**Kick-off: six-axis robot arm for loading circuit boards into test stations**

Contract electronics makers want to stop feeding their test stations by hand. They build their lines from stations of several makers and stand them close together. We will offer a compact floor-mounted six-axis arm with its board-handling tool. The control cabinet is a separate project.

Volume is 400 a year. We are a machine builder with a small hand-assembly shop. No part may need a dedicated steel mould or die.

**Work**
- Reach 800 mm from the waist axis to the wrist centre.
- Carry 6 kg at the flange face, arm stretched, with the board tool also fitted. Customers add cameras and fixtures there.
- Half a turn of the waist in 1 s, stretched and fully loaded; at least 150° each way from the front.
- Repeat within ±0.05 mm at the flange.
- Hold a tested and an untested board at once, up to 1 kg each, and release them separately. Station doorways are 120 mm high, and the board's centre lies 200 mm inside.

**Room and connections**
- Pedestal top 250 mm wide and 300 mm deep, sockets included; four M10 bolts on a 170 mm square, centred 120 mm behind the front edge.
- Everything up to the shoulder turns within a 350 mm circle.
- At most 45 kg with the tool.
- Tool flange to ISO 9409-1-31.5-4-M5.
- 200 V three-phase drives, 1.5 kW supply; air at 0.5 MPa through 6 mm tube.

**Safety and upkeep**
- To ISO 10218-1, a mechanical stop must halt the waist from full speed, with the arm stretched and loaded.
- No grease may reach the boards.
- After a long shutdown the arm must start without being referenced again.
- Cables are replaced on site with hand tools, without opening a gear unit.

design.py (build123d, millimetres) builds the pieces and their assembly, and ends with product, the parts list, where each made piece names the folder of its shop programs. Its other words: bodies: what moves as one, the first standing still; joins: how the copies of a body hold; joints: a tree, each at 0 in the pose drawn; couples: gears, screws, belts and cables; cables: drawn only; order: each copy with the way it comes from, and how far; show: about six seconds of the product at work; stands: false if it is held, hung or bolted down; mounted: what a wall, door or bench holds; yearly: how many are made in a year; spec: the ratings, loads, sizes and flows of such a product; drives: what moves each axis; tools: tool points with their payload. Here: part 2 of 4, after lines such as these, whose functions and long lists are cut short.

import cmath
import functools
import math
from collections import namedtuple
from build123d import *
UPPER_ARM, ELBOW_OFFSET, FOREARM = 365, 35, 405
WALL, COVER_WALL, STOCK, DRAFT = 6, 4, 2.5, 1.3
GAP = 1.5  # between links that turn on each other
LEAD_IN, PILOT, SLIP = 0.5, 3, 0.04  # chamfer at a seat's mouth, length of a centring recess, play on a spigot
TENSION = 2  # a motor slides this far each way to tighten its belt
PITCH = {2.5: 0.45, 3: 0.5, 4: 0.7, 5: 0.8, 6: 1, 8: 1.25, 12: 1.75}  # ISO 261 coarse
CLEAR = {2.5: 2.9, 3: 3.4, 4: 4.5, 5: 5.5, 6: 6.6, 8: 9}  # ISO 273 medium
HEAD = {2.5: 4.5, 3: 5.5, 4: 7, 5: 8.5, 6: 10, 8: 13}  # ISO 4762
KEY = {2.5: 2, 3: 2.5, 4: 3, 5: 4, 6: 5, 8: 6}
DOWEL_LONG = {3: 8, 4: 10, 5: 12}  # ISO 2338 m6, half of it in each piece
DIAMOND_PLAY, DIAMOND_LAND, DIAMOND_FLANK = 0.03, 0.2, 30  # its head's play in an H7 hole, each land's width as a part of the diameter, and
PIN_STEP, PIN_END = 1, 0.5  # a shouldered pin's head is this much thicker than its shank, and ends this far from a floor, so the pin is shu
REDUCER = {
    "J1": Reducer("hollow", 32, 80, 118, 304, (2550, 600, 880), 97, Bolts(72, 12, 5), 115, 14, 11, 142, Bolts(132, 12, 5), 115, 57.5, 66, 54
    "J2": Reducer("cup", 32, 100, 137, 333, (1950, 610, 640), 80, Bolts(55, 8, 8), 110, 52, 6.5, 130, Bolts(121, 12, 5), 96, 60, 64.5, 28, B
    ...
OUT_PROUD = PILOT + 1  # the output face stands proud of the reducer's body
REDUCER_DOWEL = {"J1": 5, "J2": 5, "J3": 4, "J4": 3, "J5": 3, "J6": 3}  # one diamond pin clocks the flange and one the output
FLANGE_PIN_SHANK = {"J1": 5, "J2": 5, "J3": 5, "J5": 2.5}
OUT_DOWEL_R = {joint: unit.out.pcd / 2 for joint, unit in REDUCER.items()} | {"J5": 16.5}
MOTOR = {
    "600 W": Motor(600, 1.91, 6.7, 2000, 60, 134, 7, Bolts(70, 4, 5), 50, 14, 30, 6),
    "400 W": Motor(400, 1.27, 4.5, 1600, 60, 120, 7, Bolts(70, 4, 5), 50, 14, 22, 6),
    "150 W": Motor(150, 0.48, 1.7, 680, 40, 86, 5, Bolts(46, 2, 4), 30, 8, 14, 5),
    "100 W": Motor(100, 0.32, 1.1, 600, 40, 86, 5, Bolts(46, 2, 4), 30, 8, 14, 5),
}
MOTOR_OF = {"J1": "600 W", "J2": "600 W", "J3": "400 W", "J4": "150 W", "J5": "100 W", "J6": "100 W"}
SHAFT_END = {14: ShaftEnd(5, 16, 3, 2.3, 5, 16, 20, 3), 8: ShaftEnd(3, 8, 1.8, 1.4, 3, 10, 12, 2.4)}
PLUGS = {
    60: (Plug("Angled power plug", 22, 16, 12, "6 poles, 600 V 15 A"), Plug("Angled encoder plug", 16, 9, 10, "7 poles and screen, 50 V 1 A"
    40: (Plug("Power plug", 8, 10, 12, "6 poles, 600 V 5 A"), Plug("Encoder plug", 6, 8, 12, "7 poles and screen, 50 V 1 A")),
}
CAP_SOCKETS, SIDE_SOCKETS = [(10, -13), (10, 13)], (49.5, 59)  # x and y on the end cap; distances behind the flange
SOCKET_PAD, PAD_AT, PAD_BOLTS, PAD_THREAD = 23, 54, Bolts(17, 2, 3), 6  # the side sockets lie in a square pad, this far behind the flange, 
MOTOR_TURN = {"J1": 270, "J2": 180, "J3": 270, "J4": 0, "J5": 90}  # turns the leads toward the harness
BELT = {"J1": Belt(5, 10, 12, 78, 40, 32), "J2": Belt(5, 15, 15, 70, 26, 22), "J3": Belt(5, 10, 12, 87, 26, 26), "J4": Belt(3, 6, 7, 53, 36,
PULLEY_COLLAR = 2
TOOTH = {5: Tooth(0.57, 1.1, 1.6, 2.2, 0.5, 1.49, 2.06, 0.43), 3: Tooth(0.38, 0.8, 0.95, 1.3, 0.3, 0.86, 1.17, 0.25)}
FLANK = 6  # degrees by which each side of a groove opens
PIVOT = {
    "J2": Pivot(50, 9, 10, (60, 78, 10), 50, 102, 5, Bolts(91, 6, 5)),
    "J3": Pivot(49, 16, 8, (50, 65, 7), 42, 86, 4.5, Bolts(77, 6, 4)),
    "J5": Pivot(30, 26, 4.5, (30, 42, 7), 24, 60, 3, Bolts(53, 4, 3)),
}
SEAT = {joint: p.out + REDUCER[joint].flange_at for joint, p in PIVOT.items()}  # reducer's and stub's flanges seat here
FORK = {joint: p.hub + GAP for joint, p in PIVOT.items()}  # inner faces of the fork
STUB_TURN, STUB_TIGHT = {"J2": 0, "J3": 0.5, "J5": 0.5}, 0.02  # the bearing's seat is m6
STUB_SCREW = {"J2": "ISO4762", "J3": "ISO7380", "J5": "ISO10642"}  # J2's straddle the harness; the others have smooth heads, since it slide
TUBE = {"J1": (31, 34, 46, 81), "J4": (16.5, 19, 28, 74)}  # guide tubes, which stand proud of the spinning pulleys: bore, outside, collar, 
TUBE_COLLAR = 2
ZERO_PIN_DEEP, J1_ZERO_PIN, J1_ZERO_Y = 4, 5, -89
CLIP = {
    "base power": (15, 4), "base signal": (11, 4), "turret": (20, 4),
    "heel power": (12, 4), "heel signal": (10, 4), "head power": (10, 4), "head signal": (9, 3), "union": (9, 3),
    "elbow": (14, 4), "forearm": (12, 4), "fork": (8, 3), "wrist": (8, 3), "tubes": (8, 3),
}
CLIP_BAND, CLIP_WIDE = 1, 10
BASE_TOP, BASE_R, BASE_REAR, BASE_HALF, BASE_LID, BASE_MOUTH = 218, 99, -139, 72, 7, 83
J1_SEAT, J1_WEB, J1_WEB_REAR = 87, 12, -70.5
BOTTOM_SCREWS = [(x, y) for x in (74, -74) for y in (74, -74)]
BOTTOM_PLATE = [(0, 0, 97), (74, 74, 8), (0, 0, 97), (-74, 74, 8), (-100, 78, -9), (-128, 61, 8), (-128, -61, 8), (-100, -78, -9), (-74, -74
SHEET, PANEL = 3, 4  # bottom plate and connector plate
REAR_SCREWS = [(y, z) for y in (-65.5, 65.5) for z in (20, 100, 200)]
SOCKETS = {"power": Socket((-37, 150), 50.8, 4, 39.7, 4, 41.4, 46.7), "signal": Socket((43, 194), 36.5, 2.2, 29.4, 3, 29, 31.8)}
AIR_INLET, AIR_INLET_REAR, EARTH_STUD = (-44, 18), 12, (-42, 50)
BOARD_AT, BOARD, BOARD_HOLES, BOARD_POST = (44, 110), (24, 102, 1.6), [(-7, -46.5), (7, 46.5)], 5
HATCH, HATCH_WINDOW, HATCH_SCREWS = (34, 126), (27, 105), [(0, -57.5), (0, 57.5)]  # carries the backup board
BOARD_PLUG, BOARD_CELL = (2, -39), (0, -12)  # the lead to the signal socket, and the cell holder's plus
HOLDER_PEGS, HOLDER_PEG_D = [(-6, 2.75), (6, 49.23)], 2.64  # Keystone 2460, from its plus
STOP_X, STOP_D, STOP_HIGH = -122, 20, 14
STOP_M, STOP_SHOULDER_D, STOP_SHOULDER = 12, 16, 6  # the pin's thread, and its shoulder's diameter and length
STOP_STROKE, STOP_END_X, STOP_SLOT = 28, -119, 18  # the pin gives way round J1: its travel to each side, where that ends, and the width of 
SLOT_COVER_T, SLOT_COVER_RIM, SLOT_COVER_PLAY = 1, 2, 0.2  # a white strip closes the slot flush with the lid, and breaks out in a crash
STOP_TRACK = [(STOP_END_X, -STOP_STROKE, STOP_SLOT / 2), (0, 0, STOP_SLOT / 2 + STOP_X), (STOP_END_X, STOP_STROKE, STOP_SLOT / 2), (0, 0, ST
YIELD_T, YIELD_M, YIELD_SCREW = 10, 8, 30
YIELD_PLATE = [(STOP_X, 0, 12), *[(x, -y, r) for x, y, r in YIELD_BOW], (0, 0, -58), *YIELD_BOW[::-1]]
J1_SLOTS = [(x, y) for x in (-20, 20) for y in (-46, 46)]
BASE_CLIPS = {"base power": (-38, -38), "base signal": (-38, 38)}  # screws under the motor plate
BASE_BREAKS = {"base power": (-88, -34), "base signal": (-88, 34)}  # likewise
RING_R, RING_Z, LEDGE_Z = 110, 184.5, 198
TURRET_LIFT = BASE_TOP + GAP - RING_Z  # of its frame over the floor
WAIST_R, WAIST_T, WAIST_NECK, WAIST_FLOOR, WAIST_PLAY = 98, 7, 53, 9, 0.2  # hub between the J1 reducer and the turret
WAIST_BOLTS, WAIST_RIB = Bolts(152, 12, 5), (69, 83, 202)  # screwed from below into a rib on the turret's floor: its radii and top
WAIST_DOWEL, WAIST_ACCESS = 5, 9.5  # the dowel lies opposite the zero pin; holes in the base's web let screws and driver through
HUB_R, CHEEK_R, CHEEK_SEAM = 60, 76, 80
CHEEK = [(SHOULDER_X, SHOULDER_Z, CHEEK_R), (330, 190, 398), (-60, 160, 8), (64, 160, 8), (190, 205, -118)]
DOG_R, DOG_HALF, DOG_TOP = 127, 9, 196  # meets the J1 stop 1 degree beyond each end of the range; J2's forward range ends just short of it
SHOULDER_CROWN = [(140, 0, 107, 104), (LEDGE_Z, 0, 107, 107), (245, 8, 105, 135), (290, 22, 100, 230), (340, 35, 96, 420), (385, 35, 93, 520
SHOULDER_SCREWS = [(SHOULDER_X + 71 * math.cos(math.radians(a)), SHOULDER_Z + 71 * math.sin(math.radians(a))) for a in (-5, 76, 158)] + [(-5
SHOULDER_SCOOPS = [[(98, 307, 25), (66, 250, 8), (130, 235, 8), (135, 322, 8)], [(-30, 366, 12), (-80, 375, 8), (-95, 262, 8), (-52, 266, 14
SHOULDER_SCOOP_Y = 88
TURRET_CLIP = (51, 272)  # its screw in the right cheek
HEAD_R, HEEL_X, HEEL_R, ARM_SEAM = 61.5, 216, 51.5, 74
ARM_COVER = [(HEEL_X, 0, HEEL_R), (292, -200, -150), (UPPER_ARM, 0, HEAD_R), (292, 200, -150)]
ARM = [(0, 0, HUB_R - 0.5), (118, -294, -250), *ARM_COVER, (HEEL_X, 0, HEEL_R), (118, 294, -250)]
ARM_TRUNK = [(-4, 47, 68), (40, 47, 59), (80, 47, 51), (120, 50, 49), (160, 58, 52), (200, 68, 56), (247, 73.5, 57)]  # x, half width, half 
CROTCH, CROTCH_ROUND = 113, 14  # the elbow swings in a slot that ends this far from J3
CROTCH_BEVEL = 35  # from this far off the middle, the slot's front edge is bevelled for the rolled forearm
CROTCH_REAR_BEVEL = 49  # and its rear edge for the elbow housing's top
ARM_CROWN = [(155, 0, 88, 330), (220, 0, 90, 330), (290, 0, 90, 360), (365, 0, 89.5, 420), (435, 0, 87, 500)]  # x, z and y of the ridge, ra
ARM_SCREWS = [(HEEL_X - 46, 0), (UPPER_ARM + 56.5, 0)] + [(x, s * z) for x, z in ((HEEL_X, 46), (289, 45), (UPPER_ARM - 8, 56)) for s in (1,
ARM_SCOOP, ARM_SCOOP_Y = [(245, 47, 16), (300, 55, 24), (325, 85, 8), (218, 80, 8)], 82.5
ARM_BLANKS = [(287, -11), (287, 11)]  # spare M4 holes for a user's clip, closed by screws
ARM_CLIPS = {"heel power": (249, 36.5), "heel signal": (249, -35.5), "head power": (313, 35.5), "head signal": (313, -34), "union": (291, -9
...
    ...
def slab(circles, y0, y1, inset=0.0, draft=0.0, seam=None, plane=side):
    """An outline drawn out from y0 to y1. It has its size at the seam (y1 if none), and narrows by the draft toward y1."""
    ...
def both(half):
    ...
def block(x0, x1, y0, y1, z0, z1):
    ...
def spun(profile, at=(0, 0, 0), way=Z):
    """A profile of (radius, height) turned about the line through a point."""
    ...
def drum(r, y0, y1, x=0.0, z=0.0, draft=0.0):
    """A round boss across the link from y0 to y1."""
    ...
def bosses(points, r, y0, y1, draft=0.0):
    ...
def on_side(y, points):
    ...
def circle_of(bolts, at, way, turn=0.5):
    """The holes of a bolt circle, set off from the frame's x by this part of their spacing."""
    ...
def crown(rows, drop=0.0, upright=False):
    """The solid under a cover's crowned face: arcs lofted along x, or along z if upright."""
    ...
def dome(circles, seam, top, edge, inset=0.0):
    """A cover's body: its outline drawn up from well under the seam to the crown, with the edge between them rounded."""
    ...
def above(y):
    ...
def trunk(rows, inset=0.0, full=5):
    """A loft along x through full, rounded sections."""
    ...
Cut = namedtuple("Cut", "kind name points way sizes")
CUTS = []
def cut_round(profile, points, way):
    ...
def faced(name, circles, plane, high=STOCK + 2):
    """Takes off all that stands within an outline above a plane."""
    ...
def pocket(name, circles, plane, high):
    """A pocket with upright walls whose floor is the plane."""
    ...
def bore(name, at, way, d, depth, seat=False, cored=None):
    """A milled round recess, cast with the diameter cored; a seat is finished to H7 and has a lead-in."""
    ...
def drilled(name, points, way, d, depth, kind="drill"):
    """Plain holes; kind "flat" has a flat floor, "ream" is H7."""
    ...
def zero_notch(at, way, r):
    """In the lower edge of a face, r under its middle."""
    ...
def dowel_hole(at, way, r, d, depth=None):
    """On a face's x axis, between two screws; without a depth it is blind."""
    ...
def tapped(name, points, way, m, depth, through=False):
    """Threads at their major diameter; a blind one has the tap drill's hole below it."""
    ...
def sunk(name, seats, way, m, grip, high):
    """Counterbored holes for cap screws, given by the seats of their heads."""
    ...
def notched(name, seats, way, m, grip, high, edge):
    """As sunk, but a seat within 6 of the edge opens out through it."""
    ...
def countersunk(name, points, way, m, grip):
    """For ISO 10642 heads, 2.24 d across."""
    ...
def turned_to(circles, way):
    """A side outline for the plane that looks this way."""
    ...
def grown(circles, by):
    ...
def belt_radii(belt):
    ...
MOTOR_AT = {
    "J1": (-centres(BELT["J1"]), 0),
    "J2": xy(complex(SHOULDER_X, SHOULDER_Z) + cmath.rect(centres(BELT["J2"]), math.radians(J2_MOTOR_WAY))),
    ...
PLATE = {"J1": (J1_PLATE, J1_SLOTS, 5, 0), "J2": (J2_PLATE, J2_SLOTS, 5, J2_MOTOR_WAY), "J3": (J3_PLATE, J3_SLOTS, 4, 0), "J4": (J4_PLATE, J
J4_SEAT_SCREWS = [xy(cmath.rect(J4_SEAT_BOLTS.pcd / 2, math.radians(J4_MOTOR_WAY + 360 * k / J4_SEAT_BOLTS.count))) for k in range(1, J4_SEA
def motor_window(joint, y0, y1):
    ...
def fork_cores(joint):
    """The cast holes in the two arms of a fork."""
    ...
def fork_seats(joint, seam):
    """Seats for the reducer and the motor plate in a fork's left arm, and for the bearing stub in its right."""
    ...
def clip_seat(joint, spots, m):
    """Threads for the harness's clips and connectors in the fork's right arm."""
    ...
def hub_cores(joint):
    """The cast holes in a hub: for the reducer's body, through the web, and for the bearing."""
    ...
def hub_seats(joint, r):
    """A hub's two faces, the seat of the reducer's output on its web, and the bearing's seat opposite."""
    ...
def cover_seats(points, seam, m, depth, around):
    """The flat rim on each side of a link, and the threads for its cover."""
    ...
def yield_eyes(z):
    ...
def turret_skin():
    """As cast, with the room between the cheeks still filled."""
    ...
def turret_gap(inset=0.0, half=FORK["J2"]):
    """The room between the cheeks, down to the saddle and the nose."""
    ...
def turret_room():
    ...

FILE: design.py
def make_turret():
    with BuildPart() as turret:
        add(turret_skin())
        add([turret_gap(), turret_room()], mode=Mode.SUBTRACT)
        faced("underside", box_outline(-115, DOG_R + 8, -115, 115, 5), facing(Z * RING_Z, -Z), 8)
        bore("waist hub pilot", Z * RING_Z, -Z, 2 * WAIST_R, WAIST_T, seat=True, cored=100)
        tapped("waist hub screws", circle_of(WAIST_BOLTS, Z * (RING_Z + WAIST_T), -Z), -Z, WAIST_BOLTS.m, 12.5)
        for name, y, d in (("dowel hole", -J1_ZERO_Y, WAIST_DOWEL), ("zero pin hole", J1_ZERO_Y, J1_ZERO_PIN)):
            drilled(name, [Vector(0, y, RING_Z + WAIST_T)], -Z, d, LEDGE_Z - RING_Z - WAIST_T + 2, "ream")
        for way in (Y, -Y):
            pocket("cover rim and ledge", turned_to(box_outline(-110, 135, LEDGE_Z, 440, 11), way), facing(way * CHEEK_SEAM, way), RING_R - CHEEK_SEAM)
            tapped("cover screws", on_side(way.Y * CHEEK_SEAM, SHOULDER_SCREWS), way, 4, 8)
        fork_seats("J2", CHEEK_SEAM)
        clip_seat("J2", [TURRET_CLIP], CLIP["turret"][1])
    return turret.part


@functools.cache
def upper_arm_skin():
    wide = ARM_SEAM + STOCK
    sides = trunk(ARM_TRUNK) + [both(drum(HUB_R + 3, 0, PIVOT["J2"].hub + STOCK, draft=5)), both(slab([(HEEL_X, 0, HEEL_R + 0.4), (UPPER_ARM, 0, 80)], 0, wide, draft=22, seam=ARM_SEAM))]
    return both(slab(ARM, 0, wide + 1, draft=DRAFT, seam=ARM_SEAM)) & sides


@functools.cache
def upper_arm_gap(wall=0.0):
    """The slot in which the elbow swings."""
    x, half = UPPER_ARM - CROTCH - wall, FORK["J3"] + wall
    stations = [(80, x - 80 + CROTCH_REAR_BEVEL), (CROTCH_REAR_BEVEL, x), (wall / 2 - CROTCH_BEVEL, x), (-80, x - 80 + CROTCH_BEVEL - wall / 2)]
    return Solid.make_loft([level(z) * outline(box_outline(end, UPPER_ARM + 100, -half, half, CROTCH_ROUND + wall)) for z, end in stations], ruled=True)


@functools.cache
def upper_arm_room():
    hub, wide, web = PIVOT["J2"], ARM_SEAM + STOCK + 1, SEAT["J3"] + STOCK
    room = both(slab(ARM, 0, wide, WALL, DRAFT, ARM_SEAM)) & trunk(ARM_TRUNK, WALL)
    room += drum(HUB_R - WALL - 1, WALL + 4 - hub.hub, 10)
    room -= [drum(HUB_R + 2, hub.out - hub.web - STOCK, 70), drum(HUB_R - 12, -70, hub.bearing[2] + 4 - hub.hub), block(160, 300, FORK["J3"], 90, -70, 70), block(100, HEEL_X - 32, -90, -FORK["J3"], -70, 70), upper_arm_gap(WALL - 1) & block(200, 300, -60, 60, -70, -CROTCH_BEVEL + 2)]
    pockets = slab(ARM_COVER, web, wide, WALL - 0.5, DRAFT, ARM_SEAM)
    room += [pockets, pockets.mirror(Plane.XZ), motor_window("J3", 0, web + 2), slab(box_outline(HEEL_X - 39, HEEL_X + 29, -40, 40, 20), -web - 2, -10), *hub_cores("J2"), *fork_cores("J3")]
    return room - [*bosses(ARM_SCREWS, 5, web - 2, wide + 1), *bosses(ARM_SCREWS, 5, -wide - 1, 2 - web), *bosses(HEEL_CLIPS, 6, -web, 14 - web)]


def make_upper_arm():
    with BuildPart() as arm:
        add(upper_arm_skin())
        add([upper_arm_gap(), upper_arm_room()], mode=Mode.SUBTRACT)
        cover_seats(ARM_SCREWS, ARM_SEAM, 4, 8, grown(ARM_COVER, 3))
        hub_seats("J2", HUB_R + 7)
        fork_seats("J3", ARM_SEAM)
        for m in (3, 4):
            clip_seat("J3", [spot for name, spot in ARM_CLIPS.items() if CLIP[name][1] == m and "heel" not in name], m)
        clip_seat("J3", ARM_BREAKS.values(), 3)
        tapped("heel clip screws", on_side(-SEAT["J3"] - STOCK, HEEL_CLIPS), -Y, CLIP["heel power"][1], 9.5)
    return arm.part


REAR_WAY = Vector(-math.cos(math.radians(REAR_LEAN)), 0, math.sin(math.radians(REAR_LEAN)))
REAR_FACE = Plane(REAR_WAY * REAR_SEAM, x_dir=-Y, z_dir=REAR_WAY)
J4_CENTRE = Vector(ELBOW_FRONT, 0, ELBOW_OFFSET)


@functools.cache
def elbow_skin():
    body = both(slab(ELBOW, 0, ELBOW_HALF + 1, draft=DRAFT) & slab(ELBOW_SIDE, 0, ELBOW_HALF, draft=45))
    return body + both(drum(ELBOW_R - 0.6, 0, PIVOT["J3"].hub + STOCK, draft=1.1))


@functools.cache
def elbow_room():
    hub, inner, top = PIVOT["J3"], ELBOW_HALF - 5.5, ELBOW_TOP - 5
    section = [(inner, -60), (inner, top - 4.5), (inner - 4.5, top), (4.5 - inner, top), (-inner, top - 4.5), (-inner, -60)]
    tunnel = Solid.extrude(Face(Wire.make_polygon([(-70, y, z) for y, z in section])), X * (70 + ELBOW_FRONT - ELBOW_WEB))
    room = tunnel & (slab([(0, 0, ELBOW_R - WALL), (73, -47, -35), (120, -6, 2), (120, 90, 2), (-68, 90, 2), (-68, 30, 2), (-50, 22, -5)], -50, 50))
    room -= both(slab([(60, -40, 2), (120, -40, 2), (120, 6, 2), (60, 2, 2)], 34, 50))
    room -= [drum(REDUCER["J3"].body / 2 + 5.5, hub.out - hub.web - STOCK, 60), drum(hub.bearing[1] / 2 + 5, -60, hub.bearing[2] + 2 - hub.hub)]
    room -= [spun([(0, 30), (r, 30), (r, -8), (0, -8)], REAR_FACE.from_local_coords(p), REAR_WAY) for p, r in zip(ELBOW_SCREWS, (4, 4, 3.2))]
    room -= slab([(-y, ANGLE_UP, 5.5) for y in ANGLE_SCREWS], -16, 30, plane=REAR_FACE.offset)
    mouth = REDUCER["J4"].case / 2
    return room + [*hub_cores("J3"), spun([(0, -28), (mouth + 1.5, -28), (mouth + 1.5, -ELBOW_WEB), (mouth - STOCK, 1 - ELBOW_WEB), (mouth - STOCK, 8), (0, 8)], J4_CENTRE, X)]


def make_elbow_housing():
    unit = REDUCER["J4"]
    with BuildPart() as elbow:
        add(elbow_skin())
        add(elbow_room(), mode=Mode.SUBTRACT)
        hub_seats("J3", ELBOW_R + 2)
        faced("front face", box_outline(-55, 55, -60, 60, 5), facing(J4_CENTRE, X), 6)
        bore("reducer pilot", J4_CENTRE, X, unit.case, ELBOW_WEB + 0.5, seat=True)
        tapped("reducer screws", circle_of(unit.flange, J4_CENTRE, X), X, unit.flange.m, 7)
        dowel_hole(J4_CENTRE, X, unit.flange.pcd / 2, REDUCER_DOWEL["J4"])
        zero_notch(J4_CENTRE, X, NECK_DEEP)
        faced("rear face", box_outline(-55, 55, -12, 85, 5), REAR_FACE, 6)
        tapped("rear cover screws", [REAR_FACE.from_local_coords(p) for p in ELBOW_SCREWS], REAR_WAY, 3, 6)
        tapped("clip angle screws", [REAR_FACE.from_local_coords((-y, ANGLE_UP)) for y in ANGLE_SCREWS], REAR_WAY, 3, 7)
    return elbow.part


@functools.cache
def forearm_skin():
    bevels = slab([(60, -33, 5), *FORK_FLAT, (60, 33, 5)], 25, NECK_HALF, draft=45, seam=FORK_SEAM) + block(60, 470, 0, 28, -56, 56)
    return both(slab(FOREARM_SIDE, 0, NECK_HALF + 1, draft=DRAFT, seam=FORK_SEAM) & bevels)


@functools.cache
def forearm_gap():
    """Between the fork's arms, whose inner edges are bevelled for the wrist's collar."""
    (x, deep, r), edge = FORK_HOLLOW, FORK_R + 1
    arm = slab([(FORK_CROTCH, 0, edge), (x, deep - edge - r, -r), (FOREARM, 0, edge), (x, edge + r - deep, -r)], FORK_SEAM + 2, FORK["J5"], FORK_BEVEL, 45)
    return slab(box_outline(FORK_CROTCH, FOREARM + 75, -70, 70, 6), -FORK_SEAM, FORK_SEAM) - [arm, arm.mirror(Plane.XZ)]


@functools.cache
def forearm_room():
    web, front, rim = SEAT["J5"] + STOCK, J4_OUT + J4_WEB + STOCK, 8.5
    section = [(web + 1, -29), (web + 1, 29), (27, 43), (-27, 43), (-web - 1, 29), (-web - 1, -29), (-27, -43), (27, -43)]
    room = Solid.make_loft([Wire.make_polygon([(x, y, z * k) for y, z in section]) for x, k in ((front, 1.04), (FORK_CROTCH - WALL, 0.98))], ruled=True)
    pockets = slab([(FORK_COVER_X + 14, -24, 13), *FORK_FLAT, (FORK_COVER_X + 14, 24, 13)], web, NECK_HALF + 1, rim)
    room = room - block(255, 400, FORK["J5"], 60, -60, 60) + [pockets, pockets.mirror(Plane.XZ), motor_window("J5", 0, web + 1), *fork_cores("J5")]
    room -= [*bosses(FORK_SCREWS[1:5], 4.5, 32, 60), *bosses(FORK_SCREWS[1:5], 4.5, -60, -32), slab([(*FOREARM_CLIP, 4.5), (FOREARM_CLIP[0], -42, 4.5)], POST_Y - STOCK, POST_Y + POST_T)]
    bell, hole = REDUCER["J4"].flange_d / 2 + 0.7 - STOCK, CAP_HOLE / 2 - STOCK
    return room + spun([(0, NECK_X - 8), (bell, NECK_X - 8), (bell, J4_OUT - PILOT - STOCK), (8, J4_OUT - PILOT - STOCK), (8, 200), (hole, 200), (hole, FORK_CROTCH + 5), (0, FORK_CROTCH + 5)], way=X)

def make_forearm():
    unit, (tube, _, collar, _) = REDUCER["J4"], TUBE["J4"]
    with BuildPart() as arm:
        add(forearm_skin())
        add([forearm_gap(), forearm_room()], mode=Mode.SUBTRACT)
        for way in (Y, -Y):
            pocket("cover rim", box_outline(FORK_COVER_X, FOREARM + 70, -70, 70, 11), facing(way * FORK_SEAM, way), NECK_HALF - FORK_SEAM + 0.5)
            tapped("cover screws", on_side(way.Y * FORK_SEAM, FORK_SCREWS), way, 3, 6)
        fork_seats("J5", FORK_SEAM)
        clip_seat("J5", [FORK_CLIP], CLIP["fork"][1])
        drilled("clip post's spot face", on_side(POST_Y - STOCK - 1, [FOREARM_CLIP]), -Y, 11, STOCK + 1, "flat")
        tapped("clip screw", on_side(POST_Y, [FOREARM_CLIP]), -Y, CLIP["forearm"][1], POST_T + 0.5, through=True)
        faced("neck face", box_outline(-55, 55, -60, 60, 5), facing(X * NECK_X, -X), 5)
        bore("bell over the reducer", X * NECK_X, -X, unit.flange_d + 1.4, J4_OUT - PILOT - NECK_X, cored=0)
        bore("output pilot", X * (J4_OUT - PILOT), -X, unit.out_d, PILOT, seat=True, cored=0)
        dowel_hole(X * J4_OUT, -X, OUT_DOWEL_R["J4"], REDUCER_DOWEL["J4"], J4_WEB + STOCK + 0.5)
        zero_notch(X * NECK_X, -X, NECK_DEEP)
        bore("guide tube's collar", X * J4_OUT, -X, collar + 0.2, TUBE_COLLAR, cored=0)
        drilled("cable way", [X * J4_OUT], -X, tube + 3.5, J4_WEB + STOCK + 0.5)
        drilled("output screws", circle_of(unit.out, X * J4_OUT, -X), -X, CLEAR[unit.out.m], J4_WEB + STOCK + 0.5)
        drilled("driver's way and spot face", [X * FORK_CROTCH], X, CAP_HOLE, FORK_CROTCH - J4_OUT - J4_WEB, "flat")
        ports = [Vector(x, y, TOP_PAD) for x, y in TOP_PORTS.values()]
        drilled("port spot faces", [p + Z * 4 for p in ports], Z, 18, 4, "flat")
        tapped("ports", ports, Z, 8, 8, through=True)
    return arm.part


@functools.cache
def wrist_skin():
    hub = PIVOT["J5"].hub
    body = spun(WRIST_BODY, way=X) & block(-60, 70, 1 - hub, hub - 1, -60, 60)
    return body + [spun(WRIST_COLLAR, way=X), both(drum(WRIST_HUB, 0, hub + STOCK, draft=2))]


@functools.cache
def wrist_room():
    half, face = MOTOR["100 W"].square / 2 + 2.2, J6_OUT - REDUCER["J6"].case_end - J6_PLATE_T
    tunnel = slab(box_outline(-half, half, -half, half, 5), face - MOTOR["100 W"].length - 2.5, WRIST_FRONT, plane=Plane.YZ.offset)
    tunnel -= drum(PIVOT["J5"].bearing[1] / 2 - 2 - 0.5, PIVOT["J5"].out - PIVOT["J5"].web - 2, half + 1)
    mouth = REDUCER["J6"].case / 2 - STOCK
    return tunnel + [spun([(0, face + 1), (mouth, face + 1), (mouth, WRIST_FRONT + 8), (0, WRIST_FRONT + 8)], way=X), hub_cores("J5")[2]]


def make_wrist_body():
    unit, pivot = REDUCER["J6"], PIVOT["J5"]
    with BuildPart() as wrist:
        add(wrist_skin())
        add(wrist_room(), mode=Mode.SUBTRACT)
        hub_seats("J5", WRIST_HUB + 2)
        countersunk("output screws", circle_of(REDUCER["J5"].out, Y * (pivot.out - pivot.web), -Y), -Y, REDUCER["J5"].out.m, pivot.web)
        faced("front face", [(-1, 0, WRIST_R + 2), (1, 0, WRIST_R + 2)], facing(X * WRIST_FRONT, X), 5)
        bore("reducer pilot", X * WRIST_FRONT, X, unit.case, WRIST_FRONT - J6_OUT + unit.case_end + J6_PLATE_T + 0.5, seat=True, cored=0)
        tapped("reducer screws", circle_of(unit.flange, X * WRIST_FRONT, X), X, unit.flange.m, 6.3)
        dowel_hole(X * WRIST_FRONT, X, unit.flange.pcd / 2, REDUCER_DOWEL["J6"])
        zero_notch(X * WRIST_FRONT, X, WRIST_R)
    return wrist.part


# ================================================================ covers: cast shells, faced at the rim and counterbored
COVER_GRIP = 4  # under the screws' heads


def shell(circles, seam, rows, edge, screws, scoops, floor, upright=False):
    """A crowned cover's skin with its scoops, and the room in it between the screw bosses."""
    sunk_in = lambda by: [slab(c, floor - by, floor + 24, -by, -30, floor - by) for c in scoops]
    skin = dome(circles, seam, crown(rows, 0, upright), edge) & above(seam - STOCK)
    room = dome(circles, seam, crown(rows, COVER_WALL, upright), edge - COVER_WALL, COVER_WALL)
    return skin - sunk_in(0), room - sunk_in(COVER_WALL) - bosses(screws, 6.5, seam + 35, seam - 5, 2)


def cast_and_seat(shapes, circles, seam, screws, m, grip, high):
    add(shapes[0])
    add(shapes[1], mode=Mode.SUBTRACT)
    faced("rim", grown(circles, 3), side(seam), STOCK + 1)
    notched("cover screws", on_side(seam + grip, screws), Y, m, grip, high, side(seam) * outline(circles))


@functools.cache
def shoulder_cover_shapes():
    skin, room = shell(CHEEK, CHEEK_SEAM, SHOULDER_CROWN, 9, SHOULDER_SCREWS, SHOULDER_SCOOPS, SHOULDER_SCOOP_Y, upright=True)
    return skin & slab(box_outline(-120, 150, LEDGE_Z + 0.4, 450, 5), CHEEK_SEAM - 5, 120, draft=DRAFT, seam=CHEEK_SEAM - STOCK), room


def make_left_shoulder_cover():
    with BuildPart() as cover:
        cast_and_seat(shoulder_cover_shapes(), CHEEK, CHEEK_SEAM, SHOULDER_SCREWS, 4, COVER_GRIP, 17)
    return cover.part


def make_right_shoulder_cover():
    with BuildPart() as cover:
        add(mirror(make_left_shoulder_cover(), Plane.XZ, mode=Mode.PRIVATE))
    return cover.part


@functools.cache
def arm_cover_shapes():
    scoops = [ARM_SCOOP, [(x, -z, r) for x, z, r in ARM_SCOOP[::-1]]]
    return shell(ARM_COVER, ARM_SEAM, ARM_CROWN, 9, ARM_SCREWS, scoops, ARM_SCOOP_Y)


ARM_BLANK_Y = ARM_CROWN[2][2] - 0.8


def make_arm_cover():
    with BuildPart() as cover:
        cast_and_seat(arm_cover_shapes(), ARM_COVER, ARM_SEAM, ARM_SCREWS, 4, COVER_GRIP, 13)
        drilled("spot faces", on_side(ARM_BLANK_Y + 1, ARM_BLANKS), Y, 8.5, 1, "flat")
        tapped("spare holes", on_side(ARM_BLANK_Y, ARM_BLANKS), Y, 4, COVER_WALL, through=True)
    return cover.part


def fork_ramp(drop=0.0):
    """The solid under the forearm cover's face, which rises toward the wrist to clear the belt."""
    corners = [(x + drop / 3, y - drop) for x, y in FORK_RAMP]
    with BuildSketch(level(-70), mode=Mode.PRIVATE) as face:
        Polygon((corners[0][0], 0), (corners[-1][0], 0), *corners[::-1], align=None)
        fillet(face.vertices().filter_by(lambda v: 150 < v.X < 400), 60)
    return Solid.extrude(face.sketch.face(), Z * 140)


FORK_FACE, FORK_GRIP = FORK_RAMP[-1][1], 3


@functools.cache
def forearm_cover_shapes():
    shape = [(x - 30 * (x < 160), z, r) for x, z, r in FORK_COVER]
    skin = slab(shape, FORK_SEAM - 10, FORK_FACE + 0.5, draft=8, seam=FORK_SEAM)
    skin = skin.fillet(4.5, skin.faces().sort_by(Axis.Y)[-1].edges()) & fork_ramp()
    skin &= slab(box_outline(FORK_COVER_X + 0.5, 480, -70, 70, 5), FORK_SEAM - STOCK, 70, draft=2, seam=FORK_SEAM)
    room = slab([(165, -20, 16), *FORK_FLAT, (165, 20, 16)], FORK_SEAM - 5, FORK_FACE, COVER_WALL, 8, FORK_SEAM) & fork_ramp(3.6)
    return skin, room - bosses(FORK_SCREWS, 5, 70, 40, 2)


def make_forearm_cover(valves):
    with BuildPart() as cover:
        cast_and_seat(forearm_cover_shapes(), FORK_COVER, FORK_SEAM, FORK_SCREWS, 3, FORK_GRIP, 14.5)
        if valves:
            tapped("valve plate screws", on_side(FORK_FACE, VALVE_POSTS), Y, 3, COVER_WALL, through=True)
        else:
            tapped("tube clip screw", on_side(FORK_FACE, [(TUBE_CLIP[0], -TUBE_CLIP[1])]), Y, 3, COVER_WALL, through=True)
    return cover.part


# The elbow's cover is drawn with its rim on y = 0, x up the rear face and z across it.
ELBOW_COVER, ELBOW_COVER_SCREWS, ELBOW_GRIP = [(v, -u, r) for u, v, r in REAR_COVER], [(v, -u) for u, v in ELBOW_SCREWS], 5


@functools.cache
def elbow_cover_shapes():
    skin = dome(ELBOW_COVER, 0, crown(REAR_CROWN), 4) & above(-STOCK)
    room = slab(ELBOW_COVER, -5, 16, COVER_WALL, 5, 0) & crown(REAR_CROWN, COVER_WALL)
    return skin, room - bosses(ELBOW_COVER_SCREWS, 6.5, 25, -6, 2)


def make_elbow_cover():
    with BuildPart() as cover:
        cast_and_seat(elbow_cover_shapes(), ELBOW_COVER, 0, ELBOW_COVER_SCREWS, 3, ELBOW_GRIP, 12)
    return cover.part


# ================================================================ turned pieces: a section of (radius, z) about z
def turn(section):
    with BuildSketch(Plane.XZ, mode=Mode.PRIVATE) as half:
        Polygon(*section, align=None)
    revolve(half.sketch, Axis.Z)


def corner(r, z, dr, dz, c=LEAD_IN):
    """A chamfered corner, come to along z and left along r, or the other way round if reversed."""
    return [(r, z + dz * c), (r + dr * c, z)]


J1_OUT = J1_SEAT + REDUCER["J1"].flange_t + REDUCER["J1"].flange_at
WAIST_Z = J1_OUT - TURRET_LIFT
WAIST_HIGH = RING_Z + WAIST_T - WAIST_Z


def waist_hub_section():
    unit, (tube, _, collar, _), top, low = REDUCER["J1"], TUBE["J1"], WAIST_HIGH, -PILOT
    pilot, inner = unit.out_d / 2, WAIST_NECK - 8
    return [(pilot + LEAD_IN, low), *corner(WAIST_NECK, low, -1, 1)[::-1], (WAIST_NECK, top - WAIST_T - 10), (WAIST_NECK + 10, top - WAIST_T), *corner(WAIST_R - WAIST_PLAY / 2, top - WAIST_T, -1, 1)[::-1], *corner(WAIST_R - WAIST_PLAY / 2, top, -1, -1), (inner + 6, top), (inner, top - 10), (inner, WAIST_FLOOR), (tube / 2 + 3, WAIST_FLOOR), (tube / 2 + 0.5, WAIST_FLOOR - 2.5), (tube / 2 + 0.5, TUBE_COLLAR), (collar / 2 + 0.1, TUBE_COLLAR), (collar / 2 + 0.1, 0), (pilot, 0), (pilot, low + LEAD_IN)]


def make_waist_hub():
    unit = REDUCER["J1"]
    with BuildPart() as hub:
        turn(waist_hub_section())
        drilled("output screws", circle_of(unit.out, (0, 0, 0), -Z), -Z, CLEAR[unit.out.m], WAIST_FLOOR + 0.5)
        dowel_hole((0, 0, 0), -Z, OUT_DOWEL_R["J1"], REDUCER_DOWEL["J1"], WAIST_FLOOR + 0.5)
        drilled("turret screws", circle_of(WAIST_BOLTS, Z * WAIST_HIGH, Z), Z, CLEAR[WAIST_BOLTS.m], WAIST_T + 0.5)
        drilled("turret's dowel hole", [Vector(0, -J1_ZERO_Y, WAIST_HIGH)], Z, WAIST_DOWEL, WAIST_T + 0.5, "ream")
        drilled("way for the zero pin", [Vector(0, J1_ZERO_Y, WAIST_HIGH)], Z, CLEAR[J1_ZERO_PIN], WAIST_T + 0.5)
    return hub.part


def stub_section(joint, grind=0.0):
    """z = 0 is the flange's seat; the spigot runs down into the hub's bearing."""
    pivot, web = PIVOT[joint], SEAT[joint] - FORK[joint]
    (inner, outer, wide), hole = pivot.bearing, pivot.stub_bore / 2
    seat = (inner + STUB_TIGHT) / 2 + grind
    shoulder, pilot, tip = -web - GAP, outer / 2 + 1 - SLIP / 2, -web - GAP - wide
    return [(hole + 1, tip), *corner(seat, tip, -1, 1, LEAD_IN + grind)[::-1], (seat, shoulder), (inner / 2 + 2, shoulder), (inner / 2 + 2, -web), *corner(pilot, -web, -1, 1)[::-1], (pilot, 0), (pivot.stub_d / 2, 0), *corner(pivot.stub_d / 2, pivot.stub_t, -1, -1), (hole + 2.5, pivot.stub_t), (hole, pivot.stub_t - 2.5), (hole, tip + 1)]


def make_stub(joint):
    pivot = PIVOT[joint]
    with BuildPart() as stub:
        turn(stub_section(joint))
        holes = circle_of(pivot.stub, Z * pivot.stub_t, Z, STUB_TURN[joint])
        if STUB_SCREW[joint] == "ISO10642":
            countersunk("flange screws", holes, Z, pivot.stub.m, pivot.stub_t)
        else:
            drilled("flange screws", holes, Z, CLEAR[pivot.stub.m], pivot.stub_t + 0.5)
    return stub.part


def tube_section(joint):
    inside, outside, collar, length = TUBE[joint]
    return [(inside / 2 + 0.5, -length), (outside / 2, -length), (outside / 2, 0), (collar / 2, 0), *corner(collar / 2, TUBE_COLLAR, -1, -1), (inside / 2 + 1, TUBE_COLLAR), (inside / 2, TUBE_COLLAR - 1), (inside / 2, 0.5 - length)]


def make_guide_tube(joint):
    with BuildPart() as tube:
        turn(tube_section(joint))
    return tube.part


def tip_radius(belt, teeth):
    return teeth * belt.pitch / (2 * math.pi) - TOOTH[belt.pitch].land


def groove_side(belt, teeth, off=0.0):
    """One side of the groove on +x, or a line so far off it: the centres of its bottom and of its tip's round, the flank's two ends, and the round's end."""
    tooth, tip, along = TOOTH[belt.pitch], tip_radius(belt, teeth), cmath.rect(1, math.radians(FLANK))
    bottom, across = complex(tip - tooth.depth + tooth.groove), 1j * along
    aside = (bottom / along).imag + tooth.groove + tooth.tip
    crest = complex(math.sqrt((tip - tooth.tip) ** 2 - aside**2), aside) * along
    return bottom, crest, bottom + across * (tooth.groove - off), crest - across * (tooth.tip + off), crest / abs(crest) * (tip + off)


def toothed(belt, teeth, z, face):
    """Cuts a pulley's HTD grooves, the first on +x."""
    tooth, (bottom, _, low, high, end) = TOOTH[belt.pitch], groove_side(belt, teeth)
    with BuildSketch(mode=Mode.PRIVATE) as groove:
        with BuildLine():
            Line(xy(low), xy(high))
            TangentArc(xy(high), xy(end), tangent=xy(high - low))
            Polyline(xy(end), xy(end + 1), (end.real + 1, 0))
            mirror(about=Plane.XZ)
            ThreePointArc(xy(low), xy(bottom - tooth.groove), xy(low.conjugate()))
        make_face()
    with BuildSketch(level(z), mode=Mode.PRIVATE) as grooves:
        with PolarLocations(0, teeth):
            add(groove.sketch)
    extrude(grooves.sketch, face, dir=Z, mode=Mode.SUBTRACT)


def pulley_seat(joint):
    """Height of the screws' heads over the shaft's end: sunk where the pulley has room."""
    return BELT[joint].face - (0 if joint == "J4" else REDUCER[joint].into.m + 0.5)


def pulley_section(joint):
    """z = 0 lies on the reducer's input end; the collar centres on it and guides the belt."""
    unit, belt = REDUCER[joint], BELT[joint]
    tip, face, seat = tip_radius(belt, belt.driven), belt.face, pulley_seat(joint)
    hole, heads = max(unit.bore, 6) / 2, (unit.into.pcd + HEAD[unit.into.m] + 1) / 2
    recess = [(heads, face), (heads, seat)] if seat < face else []
    return [(unit.in_d / 2 + 0.3, -PULLEY_COLLAR), (tip + 1.4, -PULLEY_COLLAR), (tip + 1.4, 0), (tip, 0), (tip, face), *recess, (hole, seat), (hole, 0), (unit.in_d / 2, 0), (unit.in_d / 2, 0.3 - PULLEY_COLLAR)]


def make_pulley(joint):
    unit, belt = REDUCER[joint], BELT[joint]
    with BuildPart() as pulley:
        turn(pulley_section(joint))
        toothed(belt, belt.driven, 0, belt.face)
        drilled("screws", circle_of(unit.into, Z * pulley_seat(joint), Z), Z, CLEAR[unit.into.m], pulley_seat(joint) + 0.3)
    return pulley.part


def motor_holes(motor, z, turn=0):
    """On the flange's diagonals, for a motor that is turned so many degrees."""
    return circle_of(motor.bolts, Z * z, Z, (135 + turn) * motor.bolts.count / 360)


def j4_belt_room():
    belt = BELT["J4"]
    return [(*centre, r + TOOTH[belt.pitch].back + J4_BELT_PLAY) for centre, r in zip(((0, 0), MOTOR_AT["J4"]), belt_radii(belt))]


def j4_seat_section():
    r, hole = J4_SEAT_D / 2, j4_belt_room()[0][2]
    return [(hole, 0), *corner(r, 0, -1, 1)[::-1], *corner(r, J4_SEAT_T, -1, -1), *corner(hole, J4_SEAT_T, 1, -1, 2)[::-1]]


def make_j4_motor_seat():
    """z = 0 lies on the reducer's cover, and the motor plate on the top."""
    tip = min((complex(p.X, p.Y) + complex(*MOTOR_AT["J4"]) for p in motor_holes(MOTOR[MOTOR_OF["J4"]], 0, MOTOR_TURN["J4"])), key=abs)
    with BuildPart() as seat:
        turn(j4_seat_section())
        pocket("way for the belt", j4_belt_room(), level(-0.5), J4_SEAT_T + 0.5)
        pocket("relief for a motor screw's tip", [(*xy(tip + cmath.rect(s * J4_TENSION, math.radians(J4_MOTOR_WAY))), 3.5) for s in (1, -1)], level(J4_SEAT_T - 1), 1)
        sunk("reducer screws", [Vector(u, v, J4_SEAT_GRIP) for u, v in J4_SEAT_SCREWS], Z, J4_SEAT_BOLTS.m, J4_SEAT_GRIP, J4_SEAT_T - J4_SEAT_GRIP)
        tapped("motor plate screws", [Vector(u, v, J4_SEAT_T) for u, v in J4_SLOTS], Z, PLATE["J4"][2], 10)
    return seat.part


def wrist_plate_section():
    r, hole, top = (REDUCER["J6"].case - J6_PLATE_PLAY) / 2, MOTOR["100 W"].pilot / 2, J6_PLATE_T + PILOT - LEAD_IN
    return [(hole + LEAD_IN, 0), *corner(r, 0, -1, 1)[::-1], (r, top), *corner(J6_REGISTER / 2, top, 1, -1, 0.3)[::-1], (J6_REGISTER / 2, J6_PLATE_T), (hole, J6_PLATE_T), (hole, LEAD_IN)]


def make_wrist_motor_flange():
    motor, grip = MOTOR["100 W"], J6_PLATE_T - J6_PLATE_BOLTS.m - 0.2
    with BuildPart() as plate:
        turn(wrist_plate_section())
        tapped("motor screws", motor_holes(motor, 0), -Z, motor.bolts.m, J6_PLATE_T + 0.5, through=True)
        sunk("reducer screws", circle_of(J6_PLATE_BOLTS, Z * (J6_PLATE_T - grip), -Z, 0), -Z, J6_PLATE_BOLTS.m, grip, J6_PLATE_T - grip)
    return plate.part


def flange_section():
    r, out, top = FLANGE_D / 2, REDUCER["J6"].out_d / 2, FLANGE_T + ISO_PILOT_T
    pilot = (ISO_PILOT - ISO_PILOT_PLAY) / 2
    return [(0, 0), (out, 0), (out, LEAD_IN - PILOT), (out + LEAD_IN, -PILOT), (r, -PILOT), *corner(r, FLANGE_T, -1, -1), (pilot, FLANGE_T), *corner(pilot, top, -1, -1), *corner(ISO_RECESS / 2, top, 1, -1)[::-1], (ISO_RECESS / 2, top - 6), (0, top - 6)]


DOWEL_AT = Vector(ISO_BOLTS.pcd / 2, 0, 0)


def make_tool_flange():
    out, top = REDUCER["J6"].out, FLANGE_T + ISO_PILOT_T
    with BuildPart() as flange:
        turn(flange_section())
        sunk("output screws", circle_of(out, Z * (FLANGE_T - 3.5), Z), Z, out.m, FLANGE_T - 3.5, 3.5)
        tapped("ISO 9409 threads", circle_of(ISO_BOLTS, Z * top, Z), Z, ISO_BOLTS.m, top + 0.5, through=True)
        drilled("ISO 9409 dowel hole", [DOWEL_AT + Z * top], Z, ISO_DOWEL, top + 0.5, "ream")
        dowel_hole(Z * FLANGE_T, Z, OUT_DOWEL_R["J6"], REDUCER_DOWEL["J6"], FLANGE_T + 0.5)
        zero_notch(Z * FLANGE_T, Z, FLANGE_D / 2)
    return flange.part


def adapter_section():
    r, recess, foot, top = ADAPTER_D / 2, ISO_PILOT / 2, BAR_FOOT_D / 2, ADAPTER_T + ADAPTER_RIM
    return [(4, ISO_PILOT_T), (recess, ISO_PILOT_T), *corner(recess, 0.3, 1, 1), *corner(r, 0.3, -1, 1)[::-1], *corner(r, top, -1, -1, 1), *corner(foot, top, 1, -1, 0.3)[::-1], (foot, ADAPTER_T), (4, ADAPTER_T)]


def make_tool_adapter():
    seat = ADAPTER_T - ISO_BOLTS.m - 0.5
    with BuildPart() as adapter:
        turn(adapter_section())
        sunk("flange screws", circle_of(ISO_BOLTS, Z * seat, Z), Z, ISO_BOLTS.m, seat - ISO_PILOT_T, ADAPTER_T - seat)
        drilled("pin hole", [DOWEL_AT + Z * ADAPTER_T], Z, ISO_DOWEL + PIN_STEP, ADAPTER_T - ISO_PILOT_T + 0.5, "ream")
        tapped("bar foot screws", circle_of(BAR_BOLTS, Z * ADAPTER_T, Z, 0), Z, BAR_BOLTS.m, 7)
    return adapter.part


def bar_foot_section():
    r = (BAR_FOOT_D - SLIP) / 2
    return [(0, 0), *corner(r, 0, -1, 1, 0.3)[::-1], *corner(r, BAR_FOOT_T, -1, -1), (0, BAR_FOOT_T)]


def make_bar_foot():
    with BuildPart() as foot:
        turn(bar_foot_section())
        drilled("adapter screws", circle_of(BAR_BOLTS, (0, 0, 0), -Z, 0), -Z, CLEAR[BAR_BOLTS.m], BAR_FOOT_T + 0.5)
        countersunk("bar screws", [Vector(x, y, 0) for x, y in BAR_SCREWS], -Z, 5, BAR_FOOT_T)
        drilled("flange's pin hole", [DOWEL_AT], -Z, ISO_DOWEL + PIN_STEP, TOOL_PIN[1] - (ADAPTER_T - ISO_PILOT_T) + PIN_END, "ream")
        drilled("bar's dowel hole", [Vector(BAR_DOWELS[0])], -Z, BAR_DOWEL, BAR_FOOT_T + 0.5, "ream")
        drilled("bar's pin hole", [Vector(BAR_DOWELS[1])], -Z, BAR_DOWEL + PIN_STEP, BAR_FOOT_T + 0.5, "ream")
    return foot.part


def make_tool_bar():
    with BuildPart() as bar:
        with BuildSketch():
            Rectangle(BAR, BAR)
        extrude(amount=BAR_LENGTH)
        for z, way in ((0, -Z), (BAR_LENGTH, Z)):
            tapped("end screws", [Vector(x, y, z) for x, y in BAR_SCREWS], way, 5, 14)
            drilled("dowel holes", [Vector(x, y, z) for x, y in BAR_DOWELS], way, BAR_DOWEL, DOWEL_LONG[BAR_DOWEL] / 2 + 1, "ream")
        tapped("clip screws", [Vector(BAR / 2, BAR_CLIP_Y, z) for z in BAR_CLIPS], X, CLIP["tubes"][1], 6)
    return bar.part


HEAD_SEAT = 40  # under the heads of its two screws


def make_vacuum_head():
    """Each manifold has a duct along it, and one across under each pair of cups."""
    web = HEAD_HIGH / 2 - HEAD_FLANGE
    with BuildPart() as head:
        with BuildSketch():
            Rectangle(HEAD_WIDE, HEAD_HIGH)
        extrude(amount=HEAD_LONG)
        for way in (X, -X):
            pocket("side", box_outline(-web, web, -HEAD_LONG / 2 - 10, HEAD_LONG / 2 + 10, 8), facing(way * BAR / 2 + Z * HEAD_LONG / 2, way), (HEAD_WIDE - BAR) / 2)
        sunk("bar screws", [Vector(x, y, HEAD_SEAT) for x, y in BAR_SCREWS], Z, 5, HEAD_SEAT, HEAD_LONG - HEAD_SEAT)
        drilled("dowel hole", [Vector(BAR_DOWELS[0])], -Z, BAR_DOWEL, DOWEL_LONG[BAR_DOWEL] / 2 + 1, "ream")
        drilled("pin hole", [Vector(BAR_DOWELS[1])], -Z, BAR_DOWEL + PIN_STEP, BAR_PIN[1] + PIN_END, "ream")
        mouths, plugged = [Y * HEAD_DUCT, -Y * HEAD_DUCT], [Vector(-HEAD_WIDE / 2, y, z) for y in (HEAD_DUCT, -HEAD_DUCT) for z in CUPS_AT]
        drilled("ducts", mouths, -Z, 5 - PITCH[5], CUPS_AT[-1])
        tapped("fittings", mouths, -Z, 5, 5.5)
        drilled("cross ducts", plugged, -X, 5 - PITCH[5], HEAD_WIDE / 2 + CUPS_ACROSS[-1] + 3)
        tapped("plugs", plugged, -X, 5, 5.2)
        for way in (Y, -Y):
            tapped("cups", [way * HEAD_HIGH / 2 + Vector(x, 0, z) for x in CUPS_ACROSS for z in CUPS_AT], way, 5, HEAD_HIGH / 2 - HEAD_DUCT - 2)
    return head.part


def make_clip_angle():
    """A length of aluminium angle with its corner on z. The leg along x lies on the elbow's pad, and the other carries the clip."""
    with BuildPart() as angle:
        with BuildSketch():
            Rectangle(ANGLE_LEG, ANGLE_T, align=Align.MIN)
            Rectangle(ANGLE_T, ANGLE_LEG, align=Align.MIN)
        extrude(amount=ANGLE_WIDE / 2, both=True)
        countersunk("pad screws", [X * x for x in ANGLE_SCREWS], -Y, 3, ANGLE_T)
        tapped("clip screw", [Y * ANGLE_CLIP], -X, CLIP["elbow"][1], ANGLE_T + 0.5, through=True)
    return angle.part

def make_plug_hood():
    """z = 0 lies on the J6 motor's pad, and z is J5's axis. The jackets end behind the clip, and the cores run through the ducts to the plugs."""
    holes, seat = circle_of(PAD_BOLTS, Z * HOOD_HIGH, Z), HOOD_NECK + 2 * CLIP_BAND
    with BuildPart() as hood:
        turn([(0, 0), *corner(HOOD_R, 0, -1, 1, 0.3)[::-1], (HOOD_R, HOOD_NECK), (0, HOOD_NECK)])
        add(slab(HOOD_HEAD, HOOD_NECK, HOOD_HIGH, plane=level))
        add(block(HOOD_SHELF[0], 30, HOOD_SHELF[1], 30, HOOD_NECK, HOOD_HIGH), mode=Mode.SUBTRACT)
        add([slab(HOOD_WELL, 0, HOOD_HIGH, plane=level), *[slab(duct, HOOD_NECK + 1, HOOD_HIGH, plane=level) for duct in HOOD_DUCTS]], mode=Mode.SUBTRACT)
        for behind, plug in zip(SIDE_SOCKETS, PLUGS[40]):
            with BuildSketch():
                with Locations((PAD_AT - behind, 0)):
                    RectangleRounded(plug.long + 2 * HOOD_POTTING, plug.wide + 2 * HOOD_POTTING, 1)
            extrude(amount=plug.high, mode=Mode.SUBTRACT)
        holes_in(holes, Z, CLEAR[PAD_BOLTS.m], HOOD_HIGH)
        add(slab([(0, -y, HEAD[PAD_BOLTS.m] / 2 + 0.5) for y in (PAD_BOLTS.pcd / 2, 2 * HOOD_R)], seat, HOOD_HIGH, plane=level), mode=Mode.SUBTRACT)
    return hood.part


# ================================================================ plates, cut by laser
def plate(circles, thickness, holes=(), slots=(), windows=()):
    """holes: (x, y, diameter); slots: (x, y, width, direction, travel each way); windows: outlines."""
    CUTS.append(Cut("laser", "blank", [], Z, dict(circles=circles, thickness=thickness, holes=holes, slots=slots, windows=windows)))
    with BuildSketch(mode=Mode.PRIVATE) as blank:
        add(Face(outline(circles), [outline(window) for window in windows]))
        for x, y, d in holes:
            with Locations((x, y)):
                Circle(d / 2, mode=Mode.SUBTRACT)
        for x, y, width, angle, travel in slots:
            with Locations((x, y)):
                SlotCenterToCenter(2 * travel, width, rotation=angle, mode=Mode.SUBTRACT)
    extrude(blank.sketch, thickness)


def make_motor_plate(joint):
    """Drawn in the plane of its seat. The slots let the motor slide to tighten the belt."""
    (circles, slots, m, angle), motor, (x, y) = PLATE[joint], MOTOR[MOTOR_OF[joint]], MOTOR_AT[joint]
    shaft = [(0, 0, REDUCER[joint].in_d + 4 * TENSION + 8)] if joint == "J1" else []
    with BuildPart() as part:
        plate(circles, motor.plate, [(x, y, motor.pilot - 2), *shaft], [(u, v, max(CLEAR[m], 3.6), angle, J4_TENSION if joint == "J4" else TENSION) for u, v in slots])
        bore("motor pilot", (x, y, motor.plate), Z, motor.pilot, motor.plate + 0.5, seat=True, cored=motor.pilot - 2)
        tapped("motor screws", [p + Vector(x, y) for p in motor_holes(motor, motor.plate, MOTOR_TURN[joint])], Z, motor.bolts.m, motor.plate + 0.5, through=True)
        if joint == "J1":
            tapped("clip screws", [Vector(u, v, motor.plate) for u, v in BASE_CLIPS.values()], Z, CLIP["base power"][1], motor.plate + 0.5, through=True)
            tapped("connector screws", [Vector(u, v, motor.plate) for u, v in BASE_BREAKS.values()], Z, 3, motor.plate + 0.5, through=True)
    return part.part


def make_bottom_plate():
    with BuildPart() as part:
        plate(BOTTOM_PLATE, SHEET)
        countersunk("screws", [Vector(x, y, 0) for x, y in BOTTOM_SCREWS], -Z, 4, SHEET)
    return part.part


def make_yield_plate():
    """Normalised S355J2, never hardened: the width of its bows sets the stop's force."""
    with BuildPart() as part:
        plate(YIELD_PLATE, YIELD_T)
        tapped("stop pin", [Vector(STOP_X, 0, YIELD_T)], Z, STOP_M, YIELD_T + 0.5, through=True)
        tapped("eyes", yield_eyes(YIELD_T), Z, YIELD_M, YIELD_T + 0.5, through=True)
    return part.part


def make_slot_cover():
    with BuildPart() as part:
        plate(grown(STOP_TRACK, SLOT_COVER_RIM), SLOT_COVER_T, [(STOP_X, 0, STOP_SLOT)])
    return part.part


def socket_screws(socket):
    return [(socket.at[0] + a * socket.square / 2, socket.at[1] + b * socket.square / 2) for a in (1, -1) for b in (1, -1)]


def round_board(points):
    return [(BOARD_AT[0] + u, BOARD_AT[1] + v) for u, v in points]


def hatch_outline(size, r):
    (y0, z0), (y1, z1) = round_board([(s * size[0] / 2, s * size[1] / 2) for s in (-1, 1)])
    return box_outline(y0, y1, z0, z1, r)


def make_connector_plate():
    """Drawn as seen from inside the base: its x is the base's y."""
    holes = [(y, z, CLEAR[4]) for y, z in REAR_SCREWS] + [(*socket.at, socket.hole + 0.4) for socket in SOCKETS.values()] + [(*AIR_INLET, 12.4)]
    with BuildPart() as part:
        plate(box_outline(-71, 71, 2, BASE_TOP - 1, 5), PANEL, holes, windows=[hatch_outline(HATCH_WINDOW, 2)])
        for socket in SOCKETS.values():
            tapped("socket screws", [Vector(y, z, PANEL) for y, z in socket_screws(socket)], Z, socket.m, PANEL + 0.5, through=True)
        tapped("earth stud", [Vector(*EARTH_STUD, PANEL)], Z, 4, PANEL + 0.5, through=True)
        tapped("hatch screws", [Vector(y, z, PANEL) for y, z in round_board(HATCH_SCREWS)], Z, 4, PANEL + 0.5, through=True)
    return part.part


def make_battery_hatch():
    """Comes off with the backup board, so that the cell is changed outside the base."""
    with BuildPart() as part:
        plate(hatch_outline(HATCH, 4), PANEL, [(y, z, CLEAR[4]) for y, z in round_board(HATCH_SCREWS)])
        tapped("board screws", [Vector(y, z, PANEL) for y, z in round_board(BOARD_HOLES)], Z, 3, PANEL + 0.5, through=True)
    return part.part


def make_valve_plate():
    screws = [Vector(x + u, z + v, VALVE_SHEET) for places, holes in ((VALVES, VALVE_HOLES), (EJECTORS, EJECTOR_HOLES)) for x, z in places for u, v in holes]
    with BuildPart() as part:
        plate(VALVE_PLATE, VALVE_SHEET, [(x, z, CLEAR[3]) for x, z in VALVE_POSTS])
        tapped("valve screws", screws, Z, 3, VALVE_SHEET + 0.5, through=True)
    return part.part


def make_backup_board():
    """Keeps the six encoders' turn counts while the controller is off."""
    with BuildPart() as board:
        with BuildSketch():
            RectangleRounded(BOARD[0], BOARD[1], 1.5)
            with Locations(*BOARD_HOLES):
                Circle(3.2 / 2, mode=Mode.SUBTRACT)
            with Locations(BOARD_CELL), Locations(*HOLDER_PEGS):
                Circle(HOLDER_PEG_D / 2, mode=Mode.SUBTRACT)
        extrude(amount=BOARD[2])
    return board.part


# ================================================================ bought parts, to their catalogue sizes
def holes_in(points, way, d, depth):
    cut_round([(0, 0), (d / 2, 0), (d / 2, -depth), (0, -depth)], points, way)


def hexagon(flats, z0, z1, mode=Mode.ADD):
    with BuildSketch(level(z0), mode=Mode.PRIVATE) as six:
        RegularPolygon(flats / 2, 6, major_radius=False)
    extrude(six.sketch, z1 - z0, mode=mode)


def make_screw(standard, m, length):
    r, tip = m / 2, 0.6 * PITCH[m]
    shank = [(0, -length), (r - tip, -length), (r, tip - length)]
    head, top = {
        "ISO4762": ([(r, 0), (HEAD[m] / 2, 0), (HEAD[m] / 2, 0.9 * m), (HEAD[m] / 2 - 0.1 * m, m), (0, m)], m),
        "ISO7380": ([(r, 0), (0.95 * m, 0), (0.95 * m, 0.1 * m), (0.8 * m, 0.33 * m), (0.4 * m, 0.55 * m), (0, 0.55 * m)], 0.55 * m),
        "ISO10642": ([(r, -0.62 * m), (1.12 * m, 0), (0, 0)], 0),
    }[standard]
    with BuildPart() as screw:
        turn(shank + head)
        hexagon(KEY[m] if standard == "ISO4762" else KEY[m] * 0.65, top - 0.45 * m, top, Mode.SUBTRACT)
    return screw.part


def make_nut(d, flats, high):
    with BuildPart() as nut:
        hexagon(flats, 0, high)
        holes_in([Z * high], Z, d, high)
    return nut.part


def make_sleeve(inner, outer, length):
    with BuildPart() as sleeve:
        turn([(inner / 2, 0), (outer / 2, 0), (outer / 2, length), (inner / 2, length)])
    return sleeve.part


def make_dowel(d, length):
    with BuildPart() as pin:
        turn([(0, 0), *corner(d / 2, 0, -1, 1)[::-1], *corner(d / 2, length, -1, -1), (0, length)])
    return pin.part


def make_diamond_pin(d, head_d, deep, proud):
    """Its round shank lies under z = 0. The head bears only on two lands, which look along y."""
    shank, head, land = (d + 0.01) / 2, (head_d - DIAMOND_PLAY) / 2, DIAMOND_LAND * head_d / 2
    waist = land + head * math.tan(math.radians(DIAMOND_FLANK))
    with BuildPart() as pin:
        turn([(0, -deep), *corner(shank, -deep, -1, 1)[::-1], (shank, 0), (head, 0), *corner(head, proud, -1, -1), (0, proud)])
        with BuildSketch():
            Circle(head_d)
            Polygon((waist, 0), (land, head), (0, head + land), (-land, head), (-waist, 0), (-land, -head), (0, -head - land), (land, -head), align=None, mode=Mode.SUBTRACT)
        extrude(amount=proud, mode=Mode.SUBTRACT)
    return pin.part


def thread_depth(joint):
    return 1.5 * REDUCER[joint].out.m + 1


def gearing(joint):
    """Inside a reducer: radii of the flexspline and the output's race, depth of the output ring, and where the teeth lie in z."""
    unit = REDUCER[joint]
    spline, ring, teeth_end = 1.27 * unit.size, thread_depth(joint) + 2, unit.case_end - unit.size / 6
    return spline, max(spline, unit.out_d / 2) + 2, ring, max(teeth_end - 0.45 * unit.size, ring + 2), teeth_end


def cover_threads(joint):
    """Threads in a reducer's input cover, which carry the motor's plate."""
    end = REDUCER[joint].case_end
    return {"J1": ([Vector(x, y, end) for x, y in J1_SLOTS], 5), "J4": ([Vector(-u, -v, end) for u, v in J4_SEAT_SCREWS], J4_SEAT_BOLTS.m), "J6": (circle_of(J6_PLATE_BOLTS, Z * end, Z, 0), 3)}.get(joint, ([], 3))


def flange_dowel(joint):
    """Its place on the flange's seating face, and the way that this looks."""
    unit, behind = REDUCER[joint], joint not in PIVOT
    return Vector(unit.flange.pcd / 2, 0, unit.flange_at + unit.flange_t * behind), Z if behind else -Z


def flange_pin(joint):
    """Its shank's diameter and length, and the depth of its hole in the flange."""
    d = REDUCER_DOWEL[joint]
    if joint in FLANGE_PIN_SHANK:
        return d + PIN_STEP, FLANGE_PIN_SHANK[joint], FLANGE_PIN_SHANK[joint] + PIN_END
    return d, DOWEL_LONG[d] // 2, DOWEL_LONG[d] / 2


def make_reducer_housing(joint):
    """Circular spline, outer race of the crossed roller bearing, and the input cover with its seal."""
    unit, (spline, race, ring, z0, z1) = REDUCER[joint], gearing(joint)
    seat, back, shaft = unit.flange_at, unit.flange_at + unit.flange_t, unit.in_d / 2 + 0.3
    outside = [*corner(unit.body / 2, OUT_PROUD, -1, 1)[::-1], (unit.body / 2, seat), (unit.flange_d / 2, seat), (unit.flange_d / 2, back), (unit.case / 2, back)]
    if joint == "J6":
        spigot = (J6_REGISTER - J6_REGISTER_PLAY) / 2
        outside += [*corner(unit.case / 2, unit.case_end - PILOT, -1, -1, 0.3), (spigot, unit.case_end - PILOT), *corner(spigot, unit.case_end, -1, -1, 0.3)]
    else:
        outside += corner(unit.case / 2, unit.case_end, -1, -1)
    inside = [(shaft, unit.case_end), (shaft, z1 + 0.4), (spline + 0.3, z1 + 0.4), (spline + 0.3, z0), (spline + 2, z0), (spline + 2, ring + 0.3), (race + 0.3, ring + 0.3), (race + 0.3, OUT_PROUD + 1), (unit.out_d / 2 + 0.3, OUT_PROUD + 1), (unit.out_d / 2 + 0.3, OUT_PROUD)]
    (points, m), (shank, _, depth) = cover_threads(joint), flange_pin(joint)
    with BuildPart() as housing:
        turn(outside + inside)
        holes_in(circle_of(unit.flange, Z * back, Z), Z, CLEAR[unit.flange.m], unit.flange_t)
        holes_in([flange_dowel(joint)[0]], flange_dowel(joint)[1], shank, depth)
        if points:
            holes_in(points, Z, m, 2 * m + 1)
    return housing.part


def make_reducer_output(joint):
    """Inner race of the crossed roller bearing, with the flexspline's thin cup."""
    unit, (spline, race, ring, _, z1) = REDUCER[joint], gearing(joint)
    hole = unit.bore / 2 + 2.3 if unit.bore else 0 if unit.into else SHAFT_END[MOTOR[MOTOR_OF[joint]].shaft].washer / 2 + 0.5
    with BuildPart() as output:
        turn([(hole, 0), *corner(unit.out_d / 2, 0, -1, 1)[::-1], (unit.out_d / 2, OUT_PROUD + 1.3), (race, OUT_PROUD + 1.3), (race, ring), (spline, ring), (spline, z1), (spline - 0.8, z1), (spline - 0.8, ring), (hole, ring)])
        holes_in(circle_of(unit.out, (0, 0, 0), -Z), -Z, unit.out.m, thread_depth(joint))
        holes_in([X * OUT_DOWEL_R[joint]], -Z, REDUCER_DOWEL[joint] + PIN_STEP, DOWEL_LONG[REDUCER_DOWEL[joint]] / 2 + PIN_END)
    return output.part


def keyed_bore(motor, z0, z1):
    end, r = SHAFT_END[motor.shaft], motor.shaft / 2
    add([spun([(0, z0), (r, z0), (r, z1), (0, z1)]), block(0, r + end.groove, -end.key / 2, end.key / 2, z0, z1)], mode=Mode.SUBTRACT)


def key_shape(shaft):
    """A round-ended key on the +x side of a shaft whose end lies at z = 0."""
    end = SHAFT_END[shaft]
    return slab([(0, z, end.key / 2) for z in (end.key / 2 - end.long - 1.5, -end.key / 2 - 1.5)], shaft / 2 - end.sunk, shaft / 2 - end.sunk + end.key, plane=Plane.YZ.offset)


def make_key(shaft):
    with BuildPart() as key:
        add(key_shape(shaft))
    return key.part


def make_end_washer(shaft):
    end = SHAFT_END[shaft]
    hole, head = CLEAR[end.m] / 2, 1.12 * end.m
    with BuildPart() as washer:
        turn([(hole, 0), (end.washer / 2, 0), *corner(end.washer / 2, end.thick, -1, -1), (head, end.thick), (hole, end.thick - head + hole)])
    return washer.part
